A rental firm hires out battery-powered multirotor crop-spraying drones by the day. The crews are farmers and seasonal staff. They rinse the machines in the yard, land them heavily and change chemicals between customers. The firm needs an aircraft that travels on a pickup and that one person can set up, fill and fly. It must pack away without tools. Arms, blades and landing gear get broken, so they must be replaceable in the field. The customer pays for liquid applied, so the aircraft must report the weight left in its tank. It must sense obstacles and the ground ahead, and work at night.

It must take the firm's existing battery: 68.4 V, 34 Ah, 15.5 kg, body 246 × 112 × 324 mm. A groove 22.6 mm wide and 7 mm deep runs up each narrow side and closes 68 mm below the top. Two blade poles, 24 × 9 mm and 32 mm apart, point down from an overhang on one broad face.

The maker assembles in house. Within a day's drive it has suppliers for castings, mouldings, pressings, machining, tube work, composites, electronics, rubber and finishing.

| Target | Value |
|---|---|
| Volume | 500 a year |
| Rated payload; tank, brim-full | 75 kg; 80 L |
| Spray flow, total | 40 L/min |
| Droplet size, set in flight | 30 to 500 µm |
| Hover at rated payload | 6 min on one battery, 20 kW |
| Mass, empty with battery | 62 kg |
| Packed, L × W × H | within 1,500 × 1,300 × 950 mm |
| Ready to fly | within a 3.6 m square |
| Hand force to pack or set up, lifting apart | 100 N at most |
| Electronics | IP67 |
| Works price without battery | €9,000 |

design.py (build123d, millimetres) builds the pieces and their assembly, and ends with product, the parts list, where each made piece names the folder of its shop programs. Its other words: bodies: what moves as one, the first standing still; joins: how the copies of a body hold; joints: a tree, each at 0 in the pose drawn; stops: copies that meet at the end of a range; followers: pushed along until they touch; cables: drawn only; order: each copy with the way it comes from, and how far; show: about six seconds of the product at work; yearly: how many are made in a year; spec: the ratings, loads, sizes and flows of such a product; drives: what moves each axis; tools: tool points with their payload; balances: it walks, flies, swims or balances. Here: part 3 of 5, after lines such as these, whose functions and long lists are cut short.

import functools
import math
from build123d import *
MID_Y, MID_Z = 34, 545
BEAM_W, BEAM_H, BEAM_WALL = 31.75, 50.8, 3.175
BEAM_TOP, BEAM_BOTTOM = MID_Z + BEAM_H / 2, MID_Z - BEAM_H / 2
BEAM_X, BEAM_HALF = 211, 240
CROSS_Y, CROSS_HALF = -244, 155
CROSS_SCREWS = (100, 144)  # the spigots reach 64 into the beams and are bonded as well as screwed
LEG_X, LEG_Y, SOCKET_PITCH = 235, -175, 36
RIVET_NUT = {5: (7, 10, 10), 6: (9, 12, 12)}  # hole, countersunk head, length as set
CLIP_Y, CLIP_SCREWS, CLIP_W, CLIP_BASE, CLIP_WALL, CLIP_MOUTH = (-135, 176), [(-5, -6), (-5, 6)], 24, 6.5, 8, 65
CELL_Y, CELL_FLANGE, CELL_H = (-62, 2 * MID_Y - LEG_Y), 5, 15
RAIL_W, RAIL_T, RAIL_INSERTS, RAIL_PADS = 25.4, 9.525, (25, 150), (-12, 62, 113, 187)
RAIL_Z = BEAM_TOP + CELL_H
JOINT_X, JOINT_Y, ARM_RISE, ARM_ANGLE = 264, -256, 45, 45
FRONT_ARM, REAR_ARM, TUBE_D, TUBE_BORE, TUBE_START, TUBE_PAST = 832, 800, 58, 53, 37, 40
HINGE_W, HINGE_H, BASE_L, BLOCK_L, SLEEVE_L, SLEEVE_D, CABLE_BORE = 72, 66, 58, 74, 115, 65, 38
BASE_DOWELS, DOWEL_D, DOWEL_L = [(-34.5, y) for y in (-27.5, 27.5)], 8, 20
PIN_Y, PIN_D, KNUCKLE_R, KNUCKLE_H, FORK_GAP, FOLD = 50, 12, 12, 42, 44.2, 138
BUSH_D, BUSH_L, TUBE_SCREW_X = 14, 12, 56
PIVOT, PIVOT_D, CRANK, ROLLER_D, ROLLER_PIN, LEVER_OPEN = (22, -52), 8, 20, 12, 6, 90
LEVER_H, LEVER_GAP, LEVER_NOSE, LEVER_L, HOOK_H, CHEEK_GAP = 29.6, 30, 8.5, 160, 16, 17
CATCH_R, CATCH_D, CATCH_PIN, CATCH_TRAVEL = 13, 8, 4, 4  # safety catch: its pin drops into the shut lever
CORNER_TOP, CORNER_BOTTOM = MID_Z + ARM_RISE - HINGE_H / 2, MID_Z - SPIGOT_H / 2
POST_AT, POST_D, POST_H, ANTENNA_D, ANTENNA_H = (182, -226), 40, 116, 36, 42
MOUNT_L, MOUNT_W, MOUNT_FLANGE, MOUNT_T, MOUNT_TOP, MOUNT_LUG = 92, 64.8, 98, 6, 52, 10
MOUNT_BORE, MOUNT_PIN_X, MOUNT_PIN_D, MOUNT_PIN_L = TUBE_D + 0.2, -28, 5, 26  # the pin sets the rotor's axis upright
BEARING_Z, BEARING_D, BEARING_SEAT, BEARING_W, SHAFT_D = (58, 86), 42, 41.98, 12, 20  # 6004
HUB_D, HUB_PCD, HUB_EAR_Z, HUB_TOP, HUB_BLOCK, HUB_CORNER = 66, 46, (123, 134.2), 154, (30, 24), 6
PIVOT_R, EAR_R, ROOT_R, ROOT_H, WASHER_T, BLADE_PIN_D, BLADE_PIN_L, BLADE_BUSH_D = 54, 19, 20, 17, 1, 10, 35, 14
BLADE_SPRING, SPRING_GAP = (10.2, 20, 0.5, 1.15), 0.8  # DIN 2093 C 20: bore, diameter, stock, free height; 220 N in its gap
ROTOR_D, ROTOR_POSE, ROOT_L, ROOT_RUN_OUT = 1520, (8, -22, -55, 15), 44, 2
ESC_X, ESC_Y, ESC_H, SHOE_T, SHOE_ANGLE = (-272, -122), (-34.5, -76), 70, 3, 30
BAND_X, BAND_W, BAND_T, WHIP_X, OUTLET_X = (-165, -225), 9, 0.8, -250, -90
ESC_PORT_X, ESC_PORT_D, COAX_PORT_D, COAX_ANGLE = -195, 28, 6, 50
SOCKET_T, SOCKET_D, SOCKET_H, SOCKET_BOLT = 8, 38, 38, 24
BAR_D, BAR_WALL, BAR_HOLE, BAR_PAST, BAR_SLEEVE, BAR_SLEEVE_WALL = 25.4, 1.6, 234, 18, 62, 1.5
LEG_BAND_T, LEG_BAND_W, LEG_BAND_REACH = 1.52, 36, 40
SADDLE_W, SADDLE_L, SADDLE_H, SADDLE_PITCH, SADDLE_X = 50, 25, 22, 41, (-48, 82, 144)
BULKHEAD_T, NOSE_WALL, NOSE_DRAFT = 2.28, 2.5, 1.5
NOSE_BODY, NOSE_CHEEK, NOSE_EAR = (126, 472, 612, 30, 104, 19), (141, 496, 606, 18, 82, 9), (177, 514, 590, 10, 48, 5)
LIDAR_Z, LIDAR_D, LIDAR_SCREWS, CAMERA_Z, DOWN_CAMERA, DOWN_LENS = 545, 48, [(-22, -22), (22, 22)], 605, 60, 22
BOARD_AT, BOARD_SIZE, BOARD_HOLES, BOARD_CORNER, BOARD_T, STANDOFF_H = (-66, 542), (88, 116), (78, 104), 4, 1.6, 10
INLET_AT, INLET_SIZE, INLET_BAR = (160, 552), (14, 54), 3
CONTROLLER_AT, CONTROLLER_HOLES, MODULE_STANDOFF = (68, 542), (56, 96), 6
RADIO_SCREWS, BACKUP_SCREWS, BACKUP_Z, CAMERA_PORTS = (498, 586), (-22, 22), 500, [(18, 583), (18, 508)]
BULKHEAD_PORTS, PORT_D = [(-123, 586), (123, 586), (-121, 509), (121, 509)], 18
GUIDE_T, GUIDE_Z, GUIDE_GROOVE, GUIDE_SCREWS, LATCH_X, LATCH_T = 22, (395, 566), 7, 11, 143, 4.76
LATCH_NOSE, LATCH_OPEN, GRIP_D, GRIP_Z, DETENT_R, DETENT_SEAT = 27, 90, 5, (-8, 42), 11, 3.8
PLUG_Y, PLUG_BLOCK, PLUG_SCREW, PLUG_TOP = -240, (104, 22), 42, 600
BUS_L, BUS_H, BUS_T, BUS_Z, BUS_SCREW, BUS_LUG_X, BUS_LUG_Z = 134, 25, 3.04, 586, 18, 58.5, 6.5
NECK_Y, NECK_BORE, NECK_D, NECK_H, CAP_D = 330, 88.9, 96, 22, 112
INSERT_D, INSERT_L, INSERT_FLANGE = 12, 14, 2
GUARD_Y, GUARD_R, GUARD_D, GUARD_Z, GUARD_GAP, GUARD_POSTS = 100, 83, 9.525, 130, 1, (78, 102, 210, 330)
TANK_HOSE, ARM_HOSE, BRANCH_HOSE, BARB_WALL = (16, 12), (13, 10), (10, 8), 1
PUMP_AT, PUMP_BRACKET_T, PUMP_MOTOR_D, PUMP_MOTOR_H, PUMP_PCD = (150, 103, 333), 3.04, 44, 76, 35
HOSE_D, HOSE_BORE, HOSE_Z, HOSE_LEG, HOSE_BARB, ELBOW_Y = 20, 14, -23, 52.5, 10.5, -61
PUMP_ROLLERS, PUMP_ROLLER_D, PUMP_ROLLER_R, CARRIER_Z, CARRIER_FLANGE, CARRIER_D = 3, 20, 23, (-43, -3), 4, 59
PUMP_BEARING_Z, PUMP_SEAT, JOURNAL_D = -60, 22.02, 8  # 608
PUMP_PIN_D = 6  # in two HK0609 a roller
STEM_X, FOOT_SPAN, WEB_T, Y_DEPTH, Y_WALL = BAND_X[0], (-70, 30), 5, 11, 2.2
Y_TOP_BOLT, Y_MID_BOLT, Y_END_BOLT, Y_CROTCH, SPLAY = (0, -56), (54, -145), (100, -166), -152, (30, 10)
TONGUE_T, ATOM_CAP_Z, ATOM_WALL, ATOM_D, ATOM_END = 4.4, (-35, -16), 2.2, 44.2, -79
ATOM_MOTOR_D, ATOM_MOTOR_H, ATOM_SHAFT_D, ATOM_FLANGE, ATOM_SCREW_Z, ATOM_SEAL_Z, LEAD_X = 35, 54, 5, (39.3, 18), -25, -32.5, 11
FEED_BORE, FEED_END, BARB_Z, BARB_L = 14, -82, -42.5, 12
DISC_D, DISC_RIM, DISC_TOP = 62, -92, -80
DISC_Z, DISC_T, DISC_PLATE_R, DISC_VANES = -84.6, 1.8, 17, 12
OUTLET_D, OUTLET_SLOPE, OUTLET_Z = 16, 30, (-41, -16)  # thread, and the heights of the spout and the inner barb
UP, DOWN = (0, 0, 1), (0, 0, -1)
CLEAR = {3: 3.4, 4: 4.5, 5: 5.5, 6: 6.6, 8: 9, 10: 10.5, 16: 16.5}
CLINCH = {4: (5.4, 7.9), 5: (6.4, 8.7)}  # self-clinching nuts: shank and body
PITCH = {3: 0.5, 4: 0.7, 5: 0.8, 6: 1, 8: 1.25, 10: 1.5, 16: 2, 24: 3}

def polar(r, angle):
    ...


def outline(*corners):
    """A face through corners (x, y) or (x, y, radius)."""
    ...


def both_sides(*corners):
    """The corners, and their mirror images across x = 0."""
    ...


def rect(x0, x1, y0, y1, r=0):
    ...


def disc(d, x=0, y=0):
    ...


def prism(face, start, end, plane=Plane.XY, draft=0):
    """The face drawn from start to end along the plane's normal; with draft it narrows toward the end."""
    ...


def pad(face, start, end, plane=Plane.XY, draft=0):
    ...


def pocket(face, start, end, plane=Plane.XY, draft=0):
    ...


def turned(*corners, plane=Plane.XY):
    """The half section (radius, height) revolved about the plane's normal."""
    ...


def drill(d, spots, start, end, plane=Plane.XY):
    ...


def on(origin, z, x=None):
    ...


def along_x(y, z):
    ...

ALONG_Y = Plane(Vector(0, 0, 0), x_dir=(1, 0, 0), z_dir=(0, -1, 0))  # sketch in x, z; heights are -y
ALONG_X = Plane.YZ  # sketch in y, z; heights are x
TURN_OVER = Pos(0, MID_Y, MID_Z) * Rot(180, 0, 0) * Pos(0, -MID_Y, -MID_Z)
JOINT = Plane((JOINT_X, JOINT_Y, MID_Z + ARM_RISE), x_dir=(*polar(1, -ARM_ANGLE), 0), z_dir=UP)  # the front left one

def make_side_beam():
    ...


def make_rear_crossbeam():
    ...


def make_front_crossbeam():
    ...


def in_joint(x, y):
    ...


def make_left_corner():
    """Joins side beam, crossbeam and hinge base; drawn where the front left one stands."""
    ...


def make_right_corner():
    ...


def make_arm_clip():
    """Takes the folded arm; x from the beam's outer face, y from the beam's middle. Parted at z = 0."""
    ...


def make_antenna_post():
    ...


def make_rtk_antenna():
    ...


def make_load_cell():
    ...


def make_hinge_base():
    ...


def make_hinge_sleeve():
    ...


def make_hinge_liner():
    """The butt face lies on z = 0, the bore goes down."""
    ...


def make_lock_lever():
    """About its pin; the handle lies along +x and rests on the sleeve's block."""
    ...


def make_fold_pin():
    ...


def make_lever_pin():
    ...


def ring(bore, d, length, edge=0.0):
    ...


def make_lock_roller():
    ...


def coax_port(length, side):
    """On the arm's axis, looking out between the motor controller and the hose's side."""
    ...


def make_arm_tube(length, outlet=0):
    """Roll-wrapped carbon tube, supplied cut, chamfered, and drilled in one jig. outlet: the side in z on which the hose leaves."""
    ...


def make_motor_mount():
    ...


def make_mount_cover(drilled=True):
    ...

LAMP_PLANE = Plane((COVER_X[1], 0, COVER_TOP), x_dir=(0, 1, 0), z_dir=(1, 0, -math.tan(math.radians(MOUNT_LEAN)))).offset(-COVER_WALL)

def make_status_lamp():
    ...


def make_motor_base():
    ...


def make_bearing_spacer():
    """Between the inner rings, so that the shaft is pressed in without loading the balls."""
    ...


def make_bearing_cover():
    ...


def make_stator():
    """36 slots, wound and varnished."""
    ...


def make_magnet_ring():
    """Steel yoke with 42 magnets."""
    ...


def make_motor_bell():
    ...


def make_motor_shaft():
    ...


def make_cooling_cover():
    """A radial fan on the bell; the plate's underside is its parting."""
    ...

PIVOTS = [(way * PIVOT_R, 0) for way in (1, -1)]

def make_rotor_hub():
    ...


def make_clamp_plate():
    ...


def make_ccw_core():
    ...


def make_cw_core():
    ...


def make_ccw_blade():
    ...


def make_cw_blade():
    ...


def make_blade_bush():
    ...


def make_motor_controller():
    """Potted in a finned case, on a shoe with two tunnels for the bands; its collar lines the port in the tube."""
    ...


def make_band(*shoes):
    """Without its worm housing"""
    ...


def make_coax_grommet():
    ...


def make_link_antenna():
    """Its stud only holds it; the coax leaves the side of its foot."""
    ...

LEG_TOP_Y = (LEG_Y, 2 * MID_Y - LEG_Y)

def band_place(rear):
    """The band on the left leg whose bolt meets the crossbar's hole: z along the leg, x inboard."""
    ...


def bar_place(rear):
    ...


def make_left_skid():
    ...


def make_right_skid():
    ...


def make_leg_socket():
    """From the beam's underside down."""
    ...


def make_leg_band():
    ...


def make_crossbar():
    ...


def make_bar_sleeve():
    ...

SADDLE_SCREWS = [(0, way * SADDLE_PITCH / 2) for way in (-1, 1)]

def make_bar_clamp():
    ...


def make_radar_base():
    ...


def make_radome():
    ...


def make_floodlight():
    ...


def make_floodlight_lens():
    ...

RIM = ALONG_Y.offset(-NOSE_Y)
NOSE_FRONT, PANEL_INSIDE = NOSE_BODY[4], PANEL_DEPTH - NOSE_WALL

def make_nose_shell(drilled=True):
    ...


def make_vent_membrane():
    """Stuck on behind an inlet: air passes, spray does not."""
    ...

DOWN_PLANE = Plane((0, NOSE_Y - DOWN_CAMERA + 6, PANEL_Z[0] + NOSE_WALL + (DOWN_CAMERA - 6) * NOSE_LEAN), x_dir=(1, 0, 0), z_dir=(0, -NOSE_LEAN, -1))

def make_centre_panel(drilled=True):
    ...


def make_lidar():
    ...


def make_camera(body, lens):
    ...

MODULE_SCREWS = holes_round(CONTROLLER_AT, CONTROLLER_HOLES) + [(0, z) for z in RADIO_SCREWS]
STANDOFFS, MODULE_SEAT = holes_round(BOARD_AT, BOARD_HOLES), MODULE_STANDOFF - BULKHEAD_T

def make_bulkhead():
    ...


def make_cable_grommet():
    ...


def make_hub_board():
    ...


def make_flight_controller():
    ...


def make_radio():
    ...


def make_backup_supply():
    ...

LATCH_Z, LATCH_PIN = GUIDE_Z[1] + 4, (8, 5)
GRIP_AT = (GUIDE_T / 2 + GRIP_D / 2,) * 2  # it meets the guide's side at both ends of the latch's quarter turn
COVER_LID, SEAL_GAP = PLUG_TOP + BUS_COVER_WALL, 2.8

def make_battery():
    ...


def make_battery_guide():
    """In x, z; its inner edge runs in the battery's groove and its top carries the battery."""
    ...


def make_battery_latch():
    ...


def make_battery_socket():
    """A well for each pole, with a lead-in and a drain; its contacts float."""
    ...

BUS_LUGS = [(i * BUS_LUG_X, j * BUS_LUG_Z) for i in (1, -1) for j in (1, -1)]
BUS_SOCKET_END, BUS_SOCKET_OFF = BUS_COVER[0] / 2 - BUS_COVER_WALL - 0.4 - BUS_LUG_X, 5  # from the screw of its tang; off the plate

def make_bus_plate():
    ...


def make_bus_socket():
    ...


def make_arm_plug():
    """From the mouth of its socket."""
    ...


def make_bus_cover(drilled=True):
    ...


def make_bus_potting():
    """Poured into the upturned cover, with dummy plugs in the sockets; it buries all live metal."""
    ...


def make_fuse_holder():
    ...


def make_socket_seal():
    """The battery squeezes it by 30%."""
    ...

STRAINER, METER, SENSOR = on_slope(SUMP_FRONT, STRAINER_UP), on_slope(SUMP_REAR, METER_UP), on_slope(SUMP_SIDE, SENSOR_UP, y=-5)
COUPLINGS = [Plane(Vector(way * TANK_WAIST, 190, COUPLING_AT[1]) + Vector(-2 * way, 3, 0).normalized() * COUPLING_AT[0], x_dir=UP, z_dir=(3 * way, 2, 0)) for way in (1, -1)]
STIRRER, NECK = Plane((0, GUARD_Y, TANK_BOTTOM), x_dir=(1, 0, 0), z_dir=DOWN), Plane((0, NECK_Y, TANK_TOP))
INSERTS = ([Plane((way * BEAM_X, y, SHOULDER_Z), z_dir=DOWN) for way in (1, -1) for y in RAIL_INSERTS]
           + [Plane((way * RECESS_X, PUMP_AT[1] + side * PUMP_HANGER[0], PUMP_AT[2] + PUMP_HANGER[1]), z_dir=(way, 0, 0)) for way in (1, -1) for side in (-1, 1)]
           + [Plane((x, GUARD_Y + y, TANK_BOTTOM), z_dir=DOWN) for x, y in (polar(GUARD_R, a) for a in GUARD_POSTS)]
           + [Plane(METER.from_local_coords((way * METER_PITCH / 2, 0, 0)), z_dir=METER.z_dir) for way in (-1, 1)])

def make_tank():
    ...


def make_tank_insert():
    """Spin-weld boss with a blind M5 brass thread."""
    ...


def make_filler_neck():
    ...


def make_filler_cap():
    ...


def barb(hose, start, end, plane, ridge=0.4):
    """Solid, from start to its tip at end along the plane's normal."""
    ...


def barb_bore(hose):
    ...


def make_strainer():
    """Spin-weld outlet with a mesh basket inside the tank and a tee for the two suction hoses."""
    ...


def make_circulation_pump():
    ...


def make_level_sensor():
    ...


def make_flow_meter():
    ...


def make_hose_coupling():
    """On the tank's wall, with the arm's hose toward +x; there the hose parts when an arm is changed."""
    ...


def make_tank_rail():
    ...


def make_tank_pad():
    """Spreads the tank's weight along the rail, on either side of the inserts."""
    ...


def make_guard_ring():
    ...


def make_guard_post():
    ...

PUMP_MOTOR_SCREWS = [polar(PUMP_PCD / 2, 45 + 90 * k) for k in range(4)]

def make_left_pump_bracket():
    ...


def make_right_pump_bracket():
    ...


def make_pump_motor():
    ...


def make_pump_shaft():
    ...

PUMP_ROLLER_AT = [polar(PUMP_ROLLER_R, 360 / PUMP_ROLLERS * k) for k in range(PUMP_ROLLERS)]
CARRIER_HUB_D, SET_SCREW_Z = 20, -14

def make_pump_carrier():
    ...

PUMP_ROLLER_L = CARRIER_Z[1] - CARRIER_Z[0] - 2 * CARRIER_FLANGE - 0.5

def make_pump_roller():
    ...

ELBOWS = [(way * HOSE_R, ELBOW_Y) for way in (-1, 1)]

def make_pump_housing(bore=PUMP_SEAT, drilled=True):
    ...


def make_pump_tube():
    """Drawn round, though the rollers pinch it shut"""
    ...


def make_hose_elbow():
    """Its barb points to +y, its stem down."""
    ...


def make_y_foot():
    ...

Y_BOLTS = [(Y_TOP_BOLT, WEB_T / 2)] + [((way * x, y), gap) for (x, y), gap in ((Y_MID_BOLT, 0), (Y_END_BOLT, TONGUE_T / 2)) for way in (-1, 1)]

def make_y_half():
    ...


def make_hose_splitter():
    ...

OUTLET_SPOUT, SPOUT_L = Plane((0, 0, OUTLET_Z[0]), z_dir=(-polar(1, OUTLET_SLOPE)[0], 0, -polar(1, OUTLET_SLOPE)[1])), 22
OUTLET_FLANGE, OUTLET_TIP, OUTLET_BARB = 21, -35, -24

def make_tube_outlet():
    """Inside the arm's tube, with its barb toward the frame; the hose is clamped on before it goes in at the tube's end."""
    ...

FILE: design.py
def make_outlet_spout():
    """Its swivel nut draws the outlet against the tube."""
    r, face = OUTLET_FLANGE / 2, -TUBE_D / 2
    with BuildPart() as spout:
        add(turned((0, face), (r, face), (r, OUTLET_TIP - 1.5, 1), (7, OUTLET_TIP - 1.5), (7, OUTLET_Z[0] - 7, 5), (0, OUTLET_Z[0] - 7)))
        barb(ARM_HOSE, 0, SPOUT_L, OUTLET_SPOUT)
        drill(OUTLET_D, [(0, 0)], OUTLET_TIP, face)
        drill(9, [(0, 0)], OUTLET_Z[0] - 4.5, face)
        drill(barb_bore(ARM_HOSE), [(0, 0)], 0, SPOUT_L, OUTLET_SPOUT)
    return spout.part


ATOM_TOP, ATOM_FLOOR, ATOM_CAP_D = ATOM_CAP_Z[1] - ATOM_WALL, ATOM_END + ATOM_WALL, ATOM_D + 0.3 + 2 * ATOM_WALL
ATOM_BARB, BARB_TIP = along_x(0, BARB_Z), ATOM_D / 2 + BARB_L


def atomiser_cap_room():
    (rim, top) = ATOM_CAP_Z
    return prism(disc(ATOM_D + 0.3), rim, top - ATOM_WALL, draft=0.5).fuse(prism(disc(5, LEAD_X), top - 3, top))


def make_atomiser_cap(drilled=True):
    (rim, top), lean = ATOM_CAP_Z, math.tan(math.radians(0.5))
    with BuildPart() as cap:
        pad(disc(ATOM_CAP_D), rim, top, draft=0.5)
        fillet(cap.edges().group_by(Axis.Z)[-1], 2)
        blade = prism(outline(*both_sides((TONGUE_T / 2 - top * lean, top), (TONGUE_T / 2 - 9 * lean, 9))), -16, 16, ALONG_X)
        add(blade & prism(outline((8, top), (6.5, 7, 6), (-5, 7, 6), (-14, top)), -5, 5, ALONG_Y))
        add(atomiser_cap_room(), mode=Mode.SUBTRACT)
        if drilled:
            drill(CLEAR[4], [(0, 0)], -5, 5, ALONG_Y)
            drill(CLEAR[3], [(0, ATOM_SCREW_Z)], -ATOM_CAP_D, ATOM_CAP_D, ALONG_Y)
    return cap.part


def atomiser_room():
    """The jacket round the motor, and the bore of the feed sleeve."""
    return prism(disc(ATOM_D - 2 * ATOM_WALL), ATOM_TOP, ATOM_FLOOR, draft=0.5).fuse(prism(disc(FEED_BORE), ATOM_FLOOR, FEED_END, draft=0.5))


def barb_room():
    """Opens into the jacket."""
    bore = barb_bore(BRANCH_HOSE) / 2
    return turned((0, ATOM_D / 4), (bore - 0.1, ATOM_D / 4), (bore + 0.1, BARB_TIP), (0, BARB_TIP), plane=ATOM_BARB)


def make_atomiser_shell(drilled=True):
    with BuildPart() as shell:
        for end in (ATOM_TOP, ATOM_END):
            pad(disc(ATOM_D + 0.1), BARB_Z, end, draft=0.5)
        pad(disc(FEED_BORE + 4), ATOM_END, FEED_END, draft=1)
        pad(disc(BRANCH_HOSE[0] + 0.6), 0, ATOM_D / 2 + 2, ATOM_BARB)
        barb(BRANCH_HOSE, 0, BARB_TIP, ATOM_BARB)
        add([atomiser_room(), barb_room()], mode=Mode.SUBTRACT)
        if drilled:
            drill(CLEAR[3], [(0, ATOM_SCREW_Z)], -ATOM_D, ATOM_D, ALONG_Y)
    return shell.part


ATOM_FACE, ATOM_O_RING = ATOM_TOP - ATOM_MOTOR_H, (36, 2)


def make_atomiser_motor():
    """Hangs by its flange, which holds the driver and the groove of the O-ring."""
    (flange, height), (groove, cord) = ATOM_FLANGE, ATOM_O_RING
    with BuildPart() as motor:
        pad(disc(ATOM_MOTOR_D), ATOM_FACE, ATOM_TOP)
        pad(disc(flange), ATOM_TOP - height, ATOM_TOP)
        pocket(disc(flange + 1) - disc(groove + 0.4), ATOM_SEAL_Z - 0.65 * cord, ATOM_SEAL_Z + 0.65 * cord)
        drill(ATOM_SHAFT_D + 0.1, [(0, 0)], ATOM_FACE, ATOM_FACE + 20)
        for way in (-1, 1):
            drill(3, [(0, ATOM_SCREW_Z)], way * flange / 2, way * (flange / 2 - 7), ALONG_Y)
    return motor.part


def make_o_ring(bore, cord):
    with BuildPart() as seal:
        Torus((bore + cord) / 2, cord / 2)
    return seal.part


def make_atomiser_shaft():
    with BuildPart() as shaft:
        pad(disc(ATOM_SHAFT_D), DISC_Z, ATOM_FACE + 19.9)
        pocket(rect(2.1, 3, -3, 3), DISC_Z, DISC_Z + 8)
        drill(3, [(0, 0)], DISC_Z, DISC_Z + 6)
    return shaft.part


def skirt_underside():
    """From the rim up and in to the mouth: it widens downward, so the spin holds the liquid on it and drives it to the rim."""
    r = DISC_D / 2 - DISC_T
    return [(r, DISC_RIM), (r - 0.1, DISC_RIM + 2), (20.6, DISC_TOP - DISC_T), (DISC_PLATE_R + 0.6, DISC_TOP - DISC_T)]


def make_atomiser_disc():
    r, under = DISC_D / 2, DISC_Z - DISC_T
    with BuildPart() as spinner:
        add(turned((r, DISC_RIM), (r - 0.1, DISC_RIM + 3), (21.5, DISC_TOP), (DISC_PLATE_R + 0.7, DISC_TOP), *skirt_underside()[::-1]))
        add(turned((1.7, under), (DISC_PLATE_R - 0.1, under), (DISC_PLATE_R, DISC_Z), (4.6, DISC_Z), (4.4, DISC_Z + 7), (1.7, DISC_Z + 7)))
        vane = prism(outline((FEED_BORE / 2 + 3.5, DISC_Z), (24.5, DISC_Z), (21, DISC_TOP - 1.6), (FEED_BORE / 2 + 5, DISC_TOP - 1.6)), -DISC_T / 2, DISC_T / 2, ALONG_Y)
        add([Rot(0, 0, 360 / DISC_VANES * k) * vane for k in range(DISC_VANES)])
        pocket(disc(ATOM_SHAFT_D + 0.16) & rect(-3, 2.19, -3, 3), DISC_Z + 7, DISC_Z, draft=0.55)
    return spinner.part


# ---------------------------------------------------------------- Standard parts

CAP_HEAD = {4: 7, 5: 8.5, 6: 10, 8: 13}
BUTTON_HEAD = {3: (5.7, 1.65), 4: (7.6, 2.2), 5: (9.5, 2.75), 6: (10.5, 3.3)}
LOCK_NUT = {4: (7, 3.2, 5), 5: (8, 4.7, 6.2), 8: (13, 6.8, 9.2)}


def socket_screw(head, d, length, top, key):
    with BuildPart() as screw:
        add(turned((0, -length), (d * 0.38, -length), (d / 2, 0.12 * d - length), (d / 2, 0), *head, (0, top)))
        pocket(outline(*(polar(key / math.sqrt(3), 60 * k) for k in range(6))), top * 0.45, top)
    return screw.part


def make_cap_screw(d, length):
    r = CAP_HEAD[d] / 2
    return socket_screw([(r, 0), (r, d - 0.4), (r - 0.4, d)], d, length, d, {4: 3, 5: 4, 6: 5, 8: 6}[d])


def make_button_screw(d, length):
    across, top = BUTTON_HEAD[d]
    return socket_screw([(across / 2, 0), (across / 2, 0.2 * top), (0.39 * across, 0.65 * top), (0.25 * across, top)], d, length, top, {3: 2, 4: 2.5, 5: 3, 6: 4}[d])


def make_shoulder_bolt(d, length, size, threaded, head):
    r, tip, top = d / 2 - 0.015, -length - threaded, head / 2
    with BuildPart() as bolt:
        add(turned((0, tip), (size / 2 - 0.8, tip), (size / 2, tip + 0.8), (size / 2, -length), (r - 0.3, -length), (r, 0.3 - length), (r, 0), (top, 0), (top, 3.4), (top - 0.6, 4), (0, 4)))
        pocket(outline(*(polar(d / 2 / math.sqrt(3), 60 * k) for k in range(6))), 0.5, 4)
    return bolt.part


def make_tapping_screw():
    with BuildPart() as screw:
        add(turned((0, -9.5), (0.3, -9.5), (1.45, -7.2), (1.45, 0), (2.75, 0), (2.75, 1.4), (1.8, 2.4), (0, 2.4)))
    return screw.part


def make_plain_pin(d, start, end):
    with BuildPart() as pin:
        pad(disc(d), start, end)
        chamfer(pin.edges().filter_by(GeomType.CIRCLE), 0.1 * d)
    return pin.part


def make_lock_nut(d):
    flats, hexagon, height = LOCK_NUT[d]
    with BuildPart() as nut:
        with BuildSketch():
            RegularPolygon(flats / 2, 6, major_radius=False)
        extrude(amount=hexagon)
        pad(disc(flats - 0.6), hexagon, height)
        drill(d, [(0, 0)], 0, height)
    return nut.part


def make_rivet_nut(d):
    """As set, but without the collar that folds up behind the wall"""
    hole, head, length = RIVET_NUT[d]
    with BuildPart() as nut:
        add(turned((d / 2 + 0.3, 0), (head / 2, 0), (hole / 2, (hole - head) / 2), (hole / 2, -length), (d / 2, -length), (d / 2, d + 1 - length), (d / 2 + 0.3, d + 1 - length)))
    return nut.part


def make_clinch_nut(d):
    shank, body = CLINCH[d]
    with BuildPart() as nut:
        add(turned((d / 2, -0.9), (shank / 2, -0.9), (shank / 2, 0), (body / 2, 0), (body / 2, 2), (d / 2, 2)))
    return nut.part


def make_clip(groove, outside, thickness, mouth):
    with BuildPart() as clip:
        pad(disc(outside) - disc(groove) - rect(0, outside, -mouth / 2, mouth / 2), 0, thickness)
    return clip.part


def make_fold_bush():
    with BuildPart() as bush:
        add(turned((PIN_D / 2 + 0.02, 1 - BUSH_L), (BUSH_D / 2 - 0.3, 1 - BUSH_L), (BUSH_D / 2, 1.8 - BUSH_L), (BUSH_D / 2, 0), (10, 0), (10, 1), (PIN_D / 2 + 0.02, 1)))
    return bush.part


def make_disc_spring():
    """At its free height."""
    bore, d, stock, height = BLADE_SPRING
    with BuildPart() as spring:
        add(turned((d / 2, 0), (d / 2, stock), (bore / 2, height), (bore / 2, height - stock)))
    return spring.part


CATCH_THREAD, CATCH_HEX, CATCH_KNOB = (HINGE_H - LEVER_GAP) / 2, 3, (14, 8)


def make_catch_body():
    """The hexagon seats on z = 0."""
    with BuildPart() as body:
        pad(disc(CATCH_D), -CATCH_THREAD, 0)
        with BuildSketch():
            RegularPolygon(5, 6, major_radius=False)
        extrude(amount=CATCH_HEX)
        drill(CATCH_PIN + 0.05, [(0, 0)], -CATCH_THREAD, CATCH_HEX)
    return body.part


def make_catch_pin():
    """With its knob; drawn with the pin out."""
    r, tip, (knob, height) = CATCH_PIN / 2 - 0.01, -CATCH_THREAD - CATCH_TRAVEL, CATCH_KNOB
    with BuildPart() as pin:
        add(turned((0, tip), (r - 0.4, tip), (r, tip + 0.4), (r, CATCH_HEX), (4.5, CATCH_HEX), (4.5, CATCH_HEX + 3), (knob / 2, CATCH_HEX + 5), (knob / 2, CATCH_HEX + height, 1.5), (0, CATCH_HEX + height)))
    return pin.part


DETENT_D, DETENT_L, DETENT_BALL, DETENT_OUT = 6, 7, 5, 0.87  # the ball stands out so far in its seat, of a stroke of 1.6


def make_detent_body():
    with BuildPart() as body:
        pad(disc(DETENT_D), -DETENT_L, 0)
        drill(DETENT_BALL + 0.1, [(0, 0)], 0.5 - DETENT_L, 0)
    return body.part


def make_detent_ball():
    with BuildPart() as ball:
        with Locations((0, 0, DETENT_OUT - DETENT_BALL / 2)):
            Sphere(DETENT_BALL / 2)
    return ball.part


NEEDLE_BEARING_BORE = 6  # shaft diameter, inside the needles
NEEDLE_BEARING_OD = 10  # outside diameter, once pressed in
NEEDLE_BEARING_L = 9  # width
NEEDLE_BEARING_NEEDLE = 1.5  # needle diameter
NEEDLE_BEARING_N = 12  # needles
NEEDLE_BEARING_WALL = 0.5  # cup wall


def make_needle_bearing_cup():
    with BuildPart() as cup:
        Cylinder(NEEDLE_BEARING_OD / 2, NEEDLE_BEARING_L)
        fillet(cup.edges().filter_by(GeomType.CIRCLE), 0.8 * NEEDLE_BEARING_WALL)  # drawn and rolled over
        Cylinder(NEEDLE_BEARING_OD / 2 - NEEDLE_BEARING_WALL, NEEDLE_BEARING_L - 2 * NEEDLE_BEARING_WALL, mode=Mode.SUBTRACT)
        Cylinder(NEEDLE_BEARING_BORE / 2 + 0.2 * NEEDLE_BEARING_NEEDLE, NEEDLE_BEARING_L, mode=Mode.SUBTRACT)  # the lips keep the cage in
    return Pos(0, 0, NEEDLE_BEARING_L / 2) * cup.part


def make_needle_bearing_needles():
    middle, room = (NEEDLE_BEARING_BORE + NEEDLE_BEARING_NEEDLE) / 2, NEEDLE_BEARING_L - 2 * NEEDLE_BEARING_WALL
    with BuildPart() as needles:
        Cylinder(middle + 0.25 * NEEDLE_BEARING_NEEDLE, room - 0.2)  # the cage
        Cylinder(middle - 0.2 * NEEDLE_BEARING_NEEDLE, room, mode=Mode.SUBTRACT)
        with PolarLocations(middle, NEEDLE_BEARING_N):
            Cylinder(NEEDLE_BEARING_NEEDLE / 2 - 0.01, room - 0.4 * NEEDLE_BEARING_NEEDLE - 0.6)
    return Pos(0, 0, NEEDLE_BEARING_L / 2) * needles.part


EXTERNAL_CIRCLIP_T = 1.2  # ring thickness
EXTERNAL_CIRCLIP_LUG = 4  # height of the lugs, across the ring
EXTERNAL_CIRCLIP_B = 2.6  # ring's width opposite the gap
EXTERNAL_CIRCLIP_HOLE = 2  # plier holes
EXTERNAL_CIRCLIP_WIDE = 4  # width of a lug, along the ring
EXTERNAL_CIRCLIP_GROOVE = 19  # groove diameter
EXTERNAL_CIRCLIP_GAP = 3.6  # gap between the lugs, fitted

def make_external_circlip_ring():
    inner = EXTERNAL_CIRCLIP_GROOVE / 2  # it sits on the groove's floor
    across = EXTERNAL_CIRCLIP_GAP / 2 + EXTERNAL_CIRCLIP_WIDE / 2  # from the middle to a plier hole
    with BuildPart() as ring:
        with BuildSketch() as flat:
            with Locations((0, 0.2 * EXTERNAL_CIRCLIP_B)):
                Circle(inner + 0.8 * EXTERNAL_CIRCLIP_B)  # off centre: the ring thins towards its lugs
            with Locations((-across, -0.6 * inner), (across, -0.6 * inner)):
                Rectangle(EXTERNAL_CIRCLIP_WIDE, inner + EXTERNAL_CIRCLIP_LUG, align=(Align.CENTER, Align.MAX))
            Circle(inner + EXTERNAL_CIRCLIP_LUG, mode=Mode.INTERSECT)
            Circle(inner, mode=Mode.SUBTRACT)
            Rectangle(EXTERNAL_CIRCLIP_GAP, inner + 2 * EXTERNAL_CIRCLIP_LUG, align=(Align.CENTER, Align.MAX), mode=Mode.SUBTRACT)
            fillet(flat.vertices(), 0.15 * EXTERNAL_CIRCLIP_B)
            down = math.sqrt((inner + EXTERNAL_CIRCLIP_LUG - EXTERNAL_CIRCLIP_HOLE) ** 2 - across**2)
            with Locations((-across, -down), (across, -down)):
                Circle(EXTERNAL_CIRCLIP_HOLE / 2, mode=Mode.SUBTRACT)  # for the pliers
        extrude(amount=EXTERNAL_CIRCLIP_T)
    return ring.part


# ---------------------------------------------------------------- Where the copies stand

HERE, FLIP, SIDES = Location(), Rot(180, 0, 0), (1, -1)
ARMS = ("front left", "front right", "rear left", "rear right")
LENGTHS = (FRONT_ARM, FRONT_ARM, REAR_ARM, REAR_ARM)
SPINS = (-1, 1, 1, -1)  # 1 turns anticlockwise from above
FRONT_HINGES = [Location(JOINT), on((-JOINT_X, JOINT_Y, JOINT.origin.Z), DOWN, (*polar(1, 180 + ARM_ANGLE), 0))]
HINGES = FRONT_HINGES + [TURN_OVER * hinge for hinge in FRONT_HINGES]
ARM_ENDS = [hinge * Pos(length, 0, 0) for hinge, length in zip(HINGES, LENGTHS)]
TIPS = [on(end.position, UP, Plane(end).x_dir) for end in ARM_ENDS]
ROTORS = [Pos(tip.position) * Rot(0, 0, pose) for tip, pose in zip(TIPS, ROTOR_POSE)]
BLADES = [rotor * Rot(0, 0, turn) * Pos(PIVOT_R, 0, HUB_EAR_Z[1] + SPRING_GAP + WASHER_T + ROOT_H / 2) for rotor in ROTORS for turn in (0, 180)]
LEVERS = [hinge * Pos(*PIVOT) for hinge in HINGES]
YOKES = [tip * Pos(STEM_X, 0, 0) for tip in TIPS[2:]]
ATOMISERS = [yoke * Pos(way * Y_END_BOLT[0], 0, Y_END_BOLT[1]) * Rot(0, -way * splay, 0) * Rot(0, 0, 90 + way * 90) for yoke in YOKES for way, splay in zip(SIDES, SPLAY)]
PUMPS = [Pos(way * PUMP_AT[0], *PUMP_AT[1:]) for way in SIDES]
BARS = [Location(bar_place(rear)) for rear in (0, 1)]
FRONT_BAR = Pos(BARS[0].position)
LEG_BANDS = [on(Vector(way * p.origin.X, p.origin.Y, p.origin.Z), (way * p.z_dir.X, p.z_dir.Y, p.z_dir.Z), (way * p.x_dir.X, p.x_dir.Y, p.x_dir.Z)) for p in map(band_place, (0, 1)) for way in SIDES]
SOCKETS = [Pos(way * LEG_X, y, BEAM_BOTTOM) * Rot(0, 0, 90 - way * 90) for y in LEG_TOP_Y for way in SIDES]
CELLS = [Pos(way * BEAM_X, y, BEAM_TOP) for y in CELL_Y for way in SIDES]
CLIPS = [on((way * (BEAM_X + BEAM_W / 2), y, MID_Z), (0, -way * up, 0), (way, 0, 0)) for y, up in zip(CLIP_Y[::-1], (1, -1)) for way in SIDES]
GUIDES = [Pos(0, LEG_Y, 0) * Rot(0, 0, 90 - way * 90) for way in SIDES]
LATCH_SEATS = [guide * Pos(LATCH_X, 0, LATCH_Z) for guide in GUIDES]
LATCHES = [LATCH_SEATS[0], LATCH_SEATS[1] * Pos(0, 0, LATCH_T) * FLIP]  # the right one lies turned over, so that both grips stand behind
BUSES = [on((0, PLUG_Y - way * PLUG_BLOCK[1] / 2, BUS_Z), (0, -way, 0), (way, 0, 0)) for way in SIDES]
LUGS = [bus * Pos(x, y, 0) * (FLIP if x > 0 else Rot(0, 180, 0)) for bus in BUSES for x, y in BUS_LUGS]
NOSE, FACE_Y, FACE_X = Location(RIM), Rot(90, 0, 0), Rot(0, 90, 0)


def each(frames, *places):
    return [frame * place for frame in frames for place in places]


def spots(points, z, turn=HERE):
    return [Pos(*point, z) * turn for point in points]


def upright(x, y, z):
    """At that spot of each fold joint, z above its middle."""
    return [Pos((hinge * Pos(x, y, 0)).position + Vector(0, 0, z)) for hinge in HINGES]


def corners(points, z, turn=HERE):
    """The front left corner's points at all four corners."""
    return [over * Pos(way * x, y, z) * turn for over in (HERE, TURN_OVER) for way in SIDES for x, y in points]


CLIP_SEATS = each(CLIPS, *(Pos(0, *spot) * FACE_X for spot in CLIP_SCREWS))
CROSS_SPOTS = [(x, CROSS_Y) for x in CROSS_SCREWS]
BAND_BOLTS = each(LEG_BANDS, *(Pos(x, 0, 0) * FACE_Y for x in (0, LEG_BAND_REACH)))
SOCKET_BOLTS = each(SOCKETS, Pos(0, 0, -SOCKET_BOLT) * FACE_X)
Y_HALVES = each(YOKES, FACE_Y, Rot(0, 0, 180) * FACE_Y)
Y_SPOTS = each(YOKES, *(FACE_Y * Pos(*spot) for spot, _ in Y_BOLTS))
SADDLES = [FRONT_BAR * Pos(x, 0, 0) for x in SADDLE_X]
PUMP_BEARINGS = each(PUMPS, Pos(0, 0, PUMP_BEARING_Z))
MOTOR_BEARINGS = each(TIPS, *(Pos(0, 0, z) for z in BEARING_Z))
CATCHES = each(LEVERS, Pos(CATCH_R, 0, HINGE_H / 2))
DETENTS = each(LATCH_SEATS, Pos(DETENT_R, 0, 0))
ARM_PLUGS = each(LUGS, Pos(BUS_SOCKET_END, 0, BUS_SOCKET_OFF) * FACE_X)
OUTLETS = each(TIPS[2:], Pos(OUTLET_X, 0, 0))
COAX_PORTS = [hinge * Location(coax_port(REAR_ARM, side)) for hinge, side in zip(HINGES[2:], SIDES)]
ATOM_SCREWS = each(ATOMISERS, *(Rot(0, 0, turn) * FACE_Y * Pos(0, ATOM_SCREW_Z, ATOM_CAP_D / 2 - 0.06) for turn in (0, 180)))
CARRIERS = [pump * Rot(0, 0, 90) for pump in PUMPS]
ROLLERS = each(CARRIERS, *spots(PUMP_ROLLER_AT, CARRIER_Z[0] + CARRIER_FLANGE + 0.25))
ROLLER_BEARINGS = each(ROLLERS, Pos(0, 0, 0.5), Pos(0, 0, PUMP_ROLLER_L - 0.5) * FLIP)
INSERT_AT = [Location(plane) for plane in INSERTS]

# Made pieces: builder, places, material, finish
DARK, BLACK, GREY, STEEL = "#2b2b2d paint", "#1d1d1f plastic", "#a9abb1 plastic", "stainless steel"
ANODISED = "#2b2b2d anodised aluminium"
ALU, ALU_7075, EXTRUDED, SHEET, NYLON = "aluminium 6061-T6", "aluminium 7075-T6", "aluminium 6063-T6", "aluminium 5052-H32", "PA6-GF30"
MADE = {
    "Side beam": (make_side_beam, [Pos(way * BEAM_X, 0, 0) for way in SIDES], ALU, ANODISED),
    "Front crossbeam": (make_front_crossbeam, [Pos(0, CROSS_Y, 0)], ALU, ANODISED),
    "Rear crossbeam": (make_rear_crossbeam, [Pos(0, 2 * MID_Y - CROSS_Y, 0)], ALU, ANODISED),
    "Left corner": (make_left_corner, [HERE, TURN_OVER], ALU, "#48484b anodised aluminium"),
    "Right corner": (make_right_corner, [HERE, TURN_OVER], ALU, "#48484b anodised aluminium"),
    "Arm clip": (make_arm_clip, CLIPS, "TPU", BLACK),  # Shore 74D: lets go at about 55 N on the motor; the rear arms are folded last and unfolded first
    "Antenna post": (make_antenna_post, [Pos(way * POST_AT[0], POST_AT[1], CORNER_TOP) for way in SIDES], "acetal (POM)", "#3c3c3f plastic"),
    "Hinge base": (make_hinge_base, HINGES, ALU_7075, "#58585b anodised aluminium"),
    "Hinge sleeve": (make_hinge_sleeve, HINGES, ALU_7075, "#48484b anodised aluminium"),
    "Hinge liner": (make_hinge_liner, each(HINGES, FACE_X, FLIP * Rot(0, -90, 0)), "TPU", BLACK),  # Shore 95A
    "Lock lever": (make_lock_lever, LEVERS, ALU_7075, "aluminium"),
    "Lock roller": (make_lock_roller, each(LEVERS, Pos(-CRANK, 0, 0.2 - CHEEK_GAP / 2)), "stainless steel 420", STEEL),
    "Fold pin": (make_fold_pin, upright(0, PIN_Y, HINGE_H / 2), "stainless steel 420", STEEL),
    "Lever pin": (make_lever_pin, upright(*PIVOT, HINGE_H / 2), "stainless steel 420", STEEL),
    "Motor mount": (make_motor_mount, TIPS, EXTRUDED, ANODISED),
    "Mount cover": (make_mount_cover, TIPS, "ASA", GREY),
    "Motor base": (make_motor_base, TIPS, ALU, ANODISED),
    "Bearing spacer": (make_bearing_spacer, each(TIPS, Pos(0, 0, BEARING_Z[0] + BEARING_W)), ALU, "aluminium"),
    "Bearing cover": (make_bearing_cover, each(TIPS, Pos(0, 0, MOUNT_TOP)), SHEET, "aluminium"),
    "Motor bell": (make_motor_bell, ROTORS, ALU, ANODISED),
    "Motor shaft": (make_motor_shaft, ROTORS, "stainless steel 420", STEEL),
    "Cooling cover": (make_cooling_cover, ROTORS, NYLON, BLACK),
    "Rotor hub": (make_rotor_hub, ROTORS, ALU_7075, "#3a3a3c anodised aluminium"),
    "Clamp plate": (make_clamp_plate, each(ROTORS, Pos(0, 0, HUB_TOP)), ALU_7075, "#3a3a3c anodised aluminium"),
    "CW propeller blade": (make_cw_blade, BLADES[:2] + BLADES[6:], NYLON, BLACK),
    "CCW propeller blade": (make_ccw_blade, BLADES[2:6], NYLON, BLACK),
    "CW blade core": (make_cw_core, BLADES[:2] + BLADES[6:], NYLON, BLACK),
    "CCW blade core": (make_ccw_core, BLADES[2:6], NYLON, BLACK),
    "Left skid": (make_left_skid, [HERE], "stainless steel 304", "#171718 paint"),
    "Right skid": (make_right_skid, [HERE], "stainless steel 304", "#171718 paint"),
    "Leg socket": (make_leg_socket, SOCKETS, ALU, ANODISED),
    "Leg band": (make_leg_band, LEG_BANDS, SHEET, ANODISED),
    "Crossbar": (make_crossbar, BARS, ALU, "#171718 paint"),
    "Bar sleeve": (make_bar_sleeve, each(BARS, *(Rot(0, 0, turn) * Pos(BAR_HOLE, 0, 0) for turn in (0, 180))), ALU, ANODISED),
    "Bar clamp": (make_bar_clamp, SADDLES, EXTRUDED, ANODISED),
    "Bulkhead": (make_bulkhead, [HERE], SHEET, ANODISED),
    "Nose shell": (make_nose_shell, [HERE], "ASA", GREY),
    "Centre panel": (make_centre_panel, [HERE], "ASA", GREY),
    "Hub board": (make_hub_board, [NOSE * Pos(*BOARD_AT, STANDOFF_H - BULKHEAD_T)], "FR4", "green plastic"),
    "Battery guide": (make_battery_guide, GUIDES, "acetal (POM)", BLACK),
    "Battery latch": (make_battery_latch, LATCHES, "stainless steel 304", STEEL),
    "Bus plate": (make_bus_plate, BUSES, "copper", "tin"),
    "Bus cover": (make_bus_cover, [Pos(0, PLUG_Y, 0)], "PC V0", BLACK),
    "Tank": (make_tank, [HERE], "HDPE", "#e4e4e4 plastic"),
    "Tank rail": (make_tank_rail, [Pos(way * BEAM_X, 0, RAIL_Z) for way in SIDES], ALU, ANODISED),
    "Guard ring": (make_guard_ring, [Pos(0, GUARD_Y, GUARD_Z)], ALU, ANODISED),
    "Guard post": (make_guard_post, each(INSERT_AT[8:12], Pos(0, 0, INSERT_FLANGE)), ALU, ANODISED),
    "Left pump bracket": (make_left_pump_bracket, PUMPS[:1], SHEET, ANODISED),
    "Right pump bracket": (make_right_pump_bracket, PUMPS[1:], SHEET, ANODISED),
    "Pump housing": (make_pump_housing, PUMPS, NYLON, BLACK),
    "Pump carrier": (make_pump_carrier, CARRIERS, ALU, "aluminium"),
    "Pump roller": (make_pump_roller, ROLLERS, "acetal (POM)", "white plastic"),
    "Y foot": (make_y_foot, YOKES, EXTRUDED, ANODISED),
    "Y half": (make_y_half, Y_HALVES, NYLON, "#303032 plastic"),
    "Atomiser cap": (make_atomiser_cap, ATOMISERS, NYLON, BLACK),
    "Atomiser shell": (make_atomiser_shell, ATOMISERS, NYLON, BLACK),
    "Atomiser disc": (make_atomiser_disc, ATOMISERS, NYLON, BLACK),
}


def thread(male, d, start, end, pitch=None):
    return {"male": male, "d": d, "pitch": pitch or PITCH[d], "from": list(start), "to": list(end)}


def unit(name, finish, grams, material=None, threads=(), **more):
    return {"bought": name, "finish": finish, "grams": grams, **({"material": material} if material else {}), **({"threads": list(threads)} if threads else {}), **more}


def cap_screws(d, length, places):
    return functools.partial(make_cap_screw, d, length), places, {"bought": f"ISO4762 M{d}x{length}", "finish": STEEL}


def button_screws(d, length, places):
    return functools.partial(make_button_screw, d, length), places, {"bought": f"ISO7380 M{d}x{length}", "finish": STEEL}


def lock_nuts(d, places):
    return functools.partial(make_lock_nut, d), places, {"bought": f"ISO10511 M{d}", "finish": STEEL}


def rivet_nuts(d, places):
    length = RIVET_NUT[d][2]
    return functools.partial(make_rivet_nut, d), places, unit(f"blind rivet nut M{d}, countersunk head, sheet 1.5-4, steel", "zinc steel", d - 3, "zinc steel", [thread(False, d, (0, 0, d + 1 - length), (0, 0, -length))])


def clinch_nuts(d, places):
    return functools.partial(make_clinch_nut, d), places, {"bought": f"CLINCH M{d}"}


def rings(bore, d, length, places, entry):
    return functools.partial(ring, bore, d, length), places, entry


def carbon_tube(length, outlet, places):
    return functools.partial(make_arm_tube, length, outlet), places, unit(f"carbon fibre tube {TUBE_D} x {TUBE_BORE} x {length + TUBE_PAST - TUBE_START}", "#252527 plastic", round(0.675 * length), "carbon fibre")


ROTOR_MOTOR = "frameless brushless outrunner motor 144 x 28, 45 rpm/V, 68 V, 22 N m, sensorless"
PUMP_MOTOR = "brushless planetary gear motor 44 mm, 5:1, 68 V 250 W, with driver and Hall encoder, IP67"
ATOMISER_MOTOR = "submersible brushless motor 35 x 54, 68 V 400 W, cooled by the liquid, with shaft seal, driver and Hall encoder"
RADAR, FLOODLIGHT = "millimetre-wave radar 12 V 10 W, IP67", "LED floodlight 68 V 20 W, IP67"
CATCH, DETENT = "index plunger M8, pin 4, travel 4, low knob, stainless steel", "press-in ball plunger 6 x 7, stainless steel, 12 to 19 N"
NEEDLE_BEARING, ESC_MID = "drawn cup needle bearing HK0609, 6 x 10 x 9", sum(ESC_Y) / 2

# Bought pieces: builder, places, entry. Screws without a lock nut or thread lock have a dry locking patch, which ASA and PC bear
BOUGHT = {
    "Front arm tube": carbon_tube(FRONT_ARM, 0, HINGES[:2]),
    "Rear left arm tube": carbon_tube(REAR_ARM, 1, HINGES[2:3]),
    "Rear right arm tube": carbon_tube(REAR_ARM, -1, HINGES[3:]),
    "Fold bush": (make_fold_bush, each(HINGES, *(Pos(0, PIN_Y, 0) * turn * Pos(0, 0, KNUCKLE_H / 2) for turn in (HERE, FLIP))), unit("flanged composite bush 12 x 14 x 12, flange 20", "tin-plated steel", 4.88, "mild steel strip with sintered bronze and PTFE lining")),
    "Fold pin clip": (functools.partial(make_clip, 9, 18.5, 1.1, 7.6), upright(0, PIN_Y, -HINGE_H / 2 - 1.4), {"bought": "DIN6799 9", "finish": STEEL}),
    "Lever pin clip": (functools.partial(make_clip, 6, 12, 0.7, 5.2), upright(*PIVOT, -HINGE_H / 2 - 1), {"bought": "DIN6799 6", "finish": STEEL}),
    "Roller pin": (functools.partial(make_plain_pin, ROLLER_PIN, 0, 28), each(LEVERS, Pos(-CRANK, 0, -14)), unit("hardened dowel pin 6 m6 x 28, stainless steel, ISO 8734", STEEL, 6.2, "hardened stainless steel")),
    "Lever catch": (make_catch_body, CATCHES, unit(CATCH, STEEL, 7, "stainless steel 303", [thread(True, CATCH_D, (0, 0, -CATCH_THREAD), (0, 0, 0))])),
    "Lever catch pin": (make_catch_pin, CATCHES, unit(CATCH, BLACK, 4, "hardened stainless steel with a PA6 knob")),
    "Hinge dowel": (functools.partial(make_plain_pin, DOWEL_D, -DOWEL_L / 2, DOWEL_L / 2), corners([in_joint(*spot) for spot in BASE_DOWELS], CORNER_TOP), unit("hardened dowel pin 8 m6 x 20, stainless steel, ISO 8734", STEEL, 7.8, "hardened stainless steel")),
    "Mount pin": (functools.partial(make_plain_pin, MOUNT_PIN_D + 0.04, -MOUNT_PIN_L, 0), each(TIPS, Pos(MOUNT_PIN_X, 0, MOUNT_TOP)), unit("coiled spring pin 5 x 26, stainless steel, ISO 8750", STEEL, 3, "stainless steel")),
    "Motor stator": (make_stator, TIPS, unit(ROTOR_MOTOR, "copper", 1500, "electrical steel and copper")),
    "Magnet ring": (make_magnet_ring, ROTORS, unit(ROTOR_MOTOR, "#353537 paint", 620, "steel and magnets")),
    "Motor bearing outer ring": rings(27, BEARING_D, BEARING_W, MOTOR_BEARINGS, {"bought": "BEARING 6004"}),
    "Motor bearing inner ring": rings(SHAFT_D, 27, BEARING_W, MOTOR_BEARINGS, {"bought": "BEARING 6004"}),
    "Shaft circlip": (make_external_circlip_ring, each(ROTORS, Pos(0, 0, BEARING_Z[0] - EXTERNAL_CIRCLIP_T)), unit("shaft circlip DIN 471 20 x 1.2, groove 19 x 1.3", "blackened spring steel", 1.308, "spring steel")),
    "Blade bush": (make_blade_bush, each(BLADES, Pos(0, 0, 0.5 - ROOT_H / 2)), unit("bronze plain bush 10 x 14 x 16", "bronze", 10, "phosphor bronze")),
    "Blade washer": rings(10.5, 36, WASHER_T, each(BLADES, Pos(0, 0, ROOT_H / 2), Pos(0, 0, -ROOT_H / 2 - WASHER_T)), unit("steel-backed PTFE thrust washer 10.5 x 36 x 1", "tin-plated steel", 6.5, "stainless steel strip with PTFE lining")),
    "Blade spring": (make_disc_spring, each(ROTORS, *spots(PIVOTS, HUB_EAR_Z[1])), unit("disc spring DIN 2093 C, 20 x 10.2 x 0.5, stainless steel", STEEL, 0.9, "stainless spring steel", flexible=True)),
    "Motor controller": (make_motor_controller, ARM_ENDS, unit("brushless motor speed controller 18S 68 V 200 A, isolated DShot input, two fused 8 A outlets, IP67", "#4e4e51 paint", 620, "aluminium", [thread(False, 6, (WHIP_X, ESC_MID, way * ESC_H / 2), (WHIP_X, ESC_MID, way * (ESC_H / 2 - 9))) for way in SIDES])),
    "Front band clamp": (functools.partial(make_band, 180), each(ARM_ENDS[:2], *(Pos(x, 0, 0) for x in BAND_X)), unit("stainless band clamp 9 x 50-70", STEEL, 14, "stainless steel 304", flexible=True)),
    "Rear band clamp": (functools.partial(make_band, 180, 270), each([ARM_ENDS[2] * Rot(-90, 0, 0), ARM_ENDS[3]], *(Pos(x, 0, 0) for x in BAND_X)), unit("stainless band clamp 9 x 50-70", STEEL, 14, "stainless steel 304", flexible=True)),
    "Link antenna": (make_link_antenna, [Pos((end * Pos(WHIP_X, ESC_MID, 0)).position) * FLIP * Pos(0, 0, ESC_H / 2) for end in ARM_ENDS[2:]], unit("2.4 and 5.8 GHz whip antenna with M6 stud and coax lead", BLACK, 8, "TPU", [thread(True, 6, (0, 0, 0), (0, 0, -7))])),
    "Coax grommet": (make_coax_grommet, COAX_PORTS, unit(f"split cable grommet {COAX_PORT_D} x 3", "black rubber", 0.2, "rubber EPDM")),
    "Status lamp": (make_status_lamp, each(TIPS, Location(LAMP_PLANE)), unit("LED navigation lamp module 12 V 1 W, IP67", "#101012 plastic", 10, "PC")),
    "RTK antenna": (make_rtk_antenna, [Pos(way * POST_AT[0], POST_AT[1], CORNER_TOP + POST_H) for way in SIDES], unit("helical GNSS RTK antenna 36 x 42, IP67", "#2c2c2f plastic", 30, "PC", [thread(True, 24, (0, 0, 0), (0, 0, -14))])),
    "Load cell": (make_load_cell, CELLS, unit("load cell 100 kg with overload stop, CAN, IP67", DARK, 55, "aluminium", [thread(False, 6, (0, 0, CELL_H), (0, 0, CELL_H - 13))])),
    "Radar base": (make_radar_base, [FRONT_BAR], unit(RADAR, DARK, 380, "aluminium", [thread(False, 4, (SADDLE_X[0], y, -SADDLE_H), (SADDLE_X[0], y, -SADDLE_H - 9)) for _, y in SADDLE_SCREWS])),
    "Radome": (make_radome, [FRONT_BAR], unit(RADAR, GREY, 270, "PC")),
    "Floodlight": (make_floodlight, [FRONT_BAR], unit(FLOODLIGHT, DARK, 150, "aluminium", [thread(False, 4, (x, y, -SADDLE_H), (x, y, -SADDLE_H - 9)) for x in SADDLE_X[1:] for _, y in SADDLE_SCREWS])),
    "Floodlight lens": (make_floodlight_lens, [FRONT_BAR], unit(FLOODLIGHT, "#d4d4d0 plastic", 6, "PC")),
    "LiDAR": (make_lidar, [NOSE * Pos(0, LIDAR_Z, 0)], unit("LiDAR dome 12 V 7 W, Ethernet, IP67", "#0c0c0e plastic", 190, "PC")),
    "Forward camera": (functools.partial(make_camera, 22, 14), [NOSE * Pos(0, CAMERA_Z, PANEL_INSIDE)], unit("FPV camera module 12 V 1 W, IP67", "#0c0c0e plastic", 12, "PC")),
    "Mapping camera": (functools.partial(make_camera, 28, DOWN_LENS), [Location(DOWN_PLANE)], unit("downward camera module 12 V 1 W, IP67", "#0c0c0e plastic", 16, "PC")),
    "Flight controller": (make_flight_controller, [NOSE * Pos(*CONTROLLER_AT, MODULE_SEAT)], unit("flight controller with IMU and RTK receiver, 12 V 8 W, IP67", "aluminium", 290, "aluminium")),
    "Radio": (make_radio, [NOSE * Pos(0, sum(RADIO_SCREWS) / 2, MODULE_SEAT)], unit("dual-band data link module 12 V 5 W, Ethernet, two SMA sockets, IP67", BLACK, 70, "PC")),
    "Backup supply": (make_backup_supply, [NOSE * Pos(0, BACKUP_Z, -BULKHEAD_T)], unit("supercapacitor backup module 12 V, IP67", BLACK, 90, "PC", [thread(False, 4, (x, 0, 0), (x, 0, -9)) for x in BACKUP_SCREWS])),
    "Board standoff": rings(3, 4.2, STANDOFF_H, each([NOSE], *spots(STANDOFFS, -BULKHEAD_T)), {"bought": f"STANDOFF M3x{STANDOFF_H}"}),
    "Module standoff": rings(4, 7.1, MODULE_STANDOFF, each([NOSE], *spots(MODULE_SCREWS, -BULKHEAD_T)), {"bought": f"STANDOFF M4x{MODULE_STANDOFF}"}),
    "Cable grommet": (make_cable_grommet, each([NOSE], *spots(BULKHEAD_PORTS, 0)), unit(f"cable grommet {PORT_D} x {PORT_D - 3}", "black rubber", 1, "rubber EPDM")),
    "Vent membrane": (make_vent_membrane, each([NOSE], *spots([(way * INLET_AT[0], INLET_AT[1]) for way in SIDES], NOSE_EAR[4] - NOSE_WALL)), unit("self-adhesive vent 57 x 17, IP67, oleophobic acrylic membrane on nylon fleece", BLACK, 0.3, "nylon")),
    "Battery": (make_battery, [HERE], unit("smart lithium battery 18S 68.4 V 34 Ah, 25C for 10 s, with short-circuit protection, switch and thermistors", "#56534f paint", 15500, "aluminium")),
    "Battery socket": (make_battery_socket, [Pos(0, PLUG_Y, 0)], unit("blade battery connector 100 V, 400 A, 800 A for 10 s", BLACK, 150, "PBT-GF30 V0", [thread(False, 5, (x, way * PLUG_BLOCK[1] / 2, BUS_Z - BUS_LUG_Z), (x, way * 2, BUS_Z - BUS_LUG_Z)) for x in (-BUS_SCREW, BUS_SCREW) for way in SIDES])),
    "Bus socket": (make_bus_socket, LUGS, unit("sealed single-pole power socket, 8 mm contact, 150 A, 250 A for 10 s, with M5 tang", BLACK, 11, "copper and PA66")),
    "Arm plug": (make_arm_plug, ARM_PLUGS, unit("sealed latching single-pole power plug, 8 mm contact, for 25 mm2", BLACK, 10, "copper and PA66")),
    "Payload fuse holder": (make_fuse_holder, [Pos(0, PLUG_Y, 0)], unit("sealed fuse holder with solder legs and ceramic fuse 6.3 x 32, 15 A, 10 kA at 125 V DC", BLACK, 22, "PBT-GF30 V0")),
    "Avionics fuse holder": (make_fuse_holder, [Pos(0, PLUG_Y, 0) * Rot(0, 0, 180)], unit("sealed fuse holder with solder legs and ceramic fuse 6.3 x 32, 3 A, 10 kA at 125 V DC", BLACK, 22, "PBT-GF30 V0")),
    "Bus potting": (make_bus_potting, [HERE], unit("polyurethane potting resin, UL 94 V-0", BLACK, 85, "polyurethane")),
    "Socket seal": (make_socket_seal, [Pos(0, PLUG_Y, COVER_LID)], unit("self-adhesive closed-cell foam gasket 72 x 25 x 4", "black rubber", 0.5, "EPDM foam")),
    "Latch grip": (functools.partial(make_plain_pin, GRIP_D + 0.04, *GRIP_Z), [Pos(way * (LATCH_X + GRIP_AT[0]), LEG_Y + GRIP_AT[1], LATCH_Z) for way in SIDES], unit("grooved pin 5 x 50, stainless steel, ISO 8740", STEEL, 7.7, "stainless steel")),
    "Latch detent": (make_detent_body, DETENTS, unit(DETENT, STEEL, 0.6, "stainless steel 303")),
    "Latch detent ball": (make_detent_ball, DETENTS, unit(DETENT, STEEL, 0.5, "hardened stainless steel")),
    "Tank insert": (make_tank_insert, INSERT_AT, unit("spin-weld insert with blind M5 brass thread", "#e4e4e4 plastic", 6, "HDPE", [thread(False, 5, (0, 0, INSERT_FLANGE), (0, 0, -9.5))])),
    "Tank pad": (make_tank_pad, [Pos(way * BEAM_X, y, RAIL_Z + RAIL_T) for way in SIDES for y in RAIL_PADS], unit("self-adhesive rubber pad 50 x 25 x 2", "black rubber", 3, "rubber EPDM")),
    "Filler neck": (make_filler_neck, [Location(NECK)], unit("spin-weld filler neck 96 x 6", "#e4e4e4 plastic", 45, "HDPE", [thread(True, NECK_D, (0, 0, 5), (0, 0, NECK_H), 6)])),
    "Filler cap": (make_filler_cap, [Location(NECK)], unit("vented tank cap 96 x 6 with EPDM gasket", "#39437a plastic", 80, "PP", [thread(False, NECK_D, (0, 0, 5), (0, 0, NECK_H), 6)])),
    "Outlet strainer": (make_strainer, [Location(STRAINER)], unit("screw-out outlet strainer with tee, on a spin-weld socket", BLACK, 60, "HDPE")),
    "Circulation pump": (make_circulation_pump, [Location(STIRRER)], unit("tank-bottom circulation pump 12 V 15 W with drain plug, IP67, on a spin-weld socket", BLACK, 230, "HDPE")),
    "Level sensor": (make_level_sensor, [Location(SENSOR)], unit("liquid level sensor 12 V, IP67, on a spin-weld socket", BLACK, 15, "HDPE")),
    "Flow meter": (make_flow_meter, [Location(METER)], unit("twin flow meter 2 x 20 L/min with payload CAN hub and 12 V converter, 68 V, IP67", BLACK, 160, "PP")),
    "Hose coupling": (make_hose_coupling, [Location(plane) for plane in COUPLINGS], unit("quick hose coupling 12 to 10 mm, on a spin-weld foot", "#c9cacc plastic", 14, "HDPE")),
    "Pump motor": (make_pump_motor, PUMPS, unit(PUMP_MOTOR, "#232325 paint", 440, "steel", [thread(False, 4, (x, y, PUMP_BRACKET_T), (x, y, PUMP_BRACKET_T + 8)) for x, y in PUMP_MOTOR_SCREWS])),
    "Pump motor shaft": (make_pump_shaft, CARRIERS, unit(PUMP_MOTOR, "steel", 14, "steel")),
    "Pump tube": (make_pump_tube, PUMPS, unit("peristaltic pump tube 20 x 14, TPV, 2 bar", "white rubber", 28, "TPE", tube=HOSE_D)),
    "Hose elbow": (make_hose_elbow, each(PUMPS, *spots(ELBOWS, HOSE_Z)), unit("barbed hose elbow 14 to 12 mm", "white plastic", 5, "PP")),

    "Tube clamp": rings(HOSE_D - 1, HOSE_D + 3, 7, each(PUMPS, *(Pos(x, HOSE_BARB - HOSE_LEG - 0.2, HOSE_Z) * FACE_Y for x, _ in ELBOWS)), unit("ratchet hose clamp 19 to 21", "white plastic", 1.2, "PA6")),
    "Pump roller pin": (functools.partial(make_plain_pin, PUMP_PIN_D, 0, 40), each(CARRIERS, *spots(PUMP_ROLLER_AT, CARRIER_Z[0])), unit("hardened dowel pin 6 m6 x 40, steel, ISO 8734", "steel", 8.8, "hardened steel")),
    "Roller bearing cup": (make_needle_bearing_cup, ROLLER_BEARINGS, unit(NEEDLE_BEARING, "bright steel", 1.38, "case-hardened sheet steel")),
    "Roller bearing needles": (make_needle_bearing_needles, ROLLER_BEARINGS, unit(NEEDLE_BEARING, "bright steel", 1.12, "bearing steel 100Cr6 needles in a steel cage")),
    "Pump bearing outer ring": rings(12.5, 22, 7, PUMP_BEARINGS, {"bought": "BEARING 608"}),
    "Pump bearing inner ring": rings(JOURNAL_D, 12.5, 7, PUMP_BEARINGS, {"bought": "BEARING 608"}),
    "Carrier set screw with thread lock": (functools.partial(make_plain_pin, 4, -6, 0), each(CARRIERS, Pos(-9, 0, SET_SCREW_Z) * Rot(0, -90, 0)), {"bought": "ISO4026 M4x6"}),
    "Tube outlet": (make_tube_outlet, OUTLETS, unit("bulkhead elbow M16 with 10 mm hose barb", BLACK, 4, "PA6", [thread(True, OUTLET_D, (0, 0, -TUBE_BORE / 2), (0, 0, OUTLET_TIP), 1.5)])),
    "Outlet spout": (make_outlet_spout, OUTLETS, unit("10 mm hose tail with swivel nut M16 and O-ring", BLACK, 4, "PA6", [thread(False, OUTLET_D, (0, 0, -TUBE_D / 2), (0, 0, OUTLET_TIP), 1.5)])),
    "Hose splitter": (make_hose_splitter, YOKES, unit("flanged Y hose connector 10 to 2 x 8 mm", BLACK, 4, "PA6")),
    "Atomiser motor": (make_atomiser_motor, ATOMISERS, unit(ATOMISER_MOTOR, STEEL, 205, "stainless steel", [thread(False, 3, (0, way * ATOM_FLANGE[0] / 2, ATOM_SCREW_Z), (0, way * (ATOM_FLANGE[0] / 2 - 7), ATOM_SCREW_Z)) for way in SIDES])),
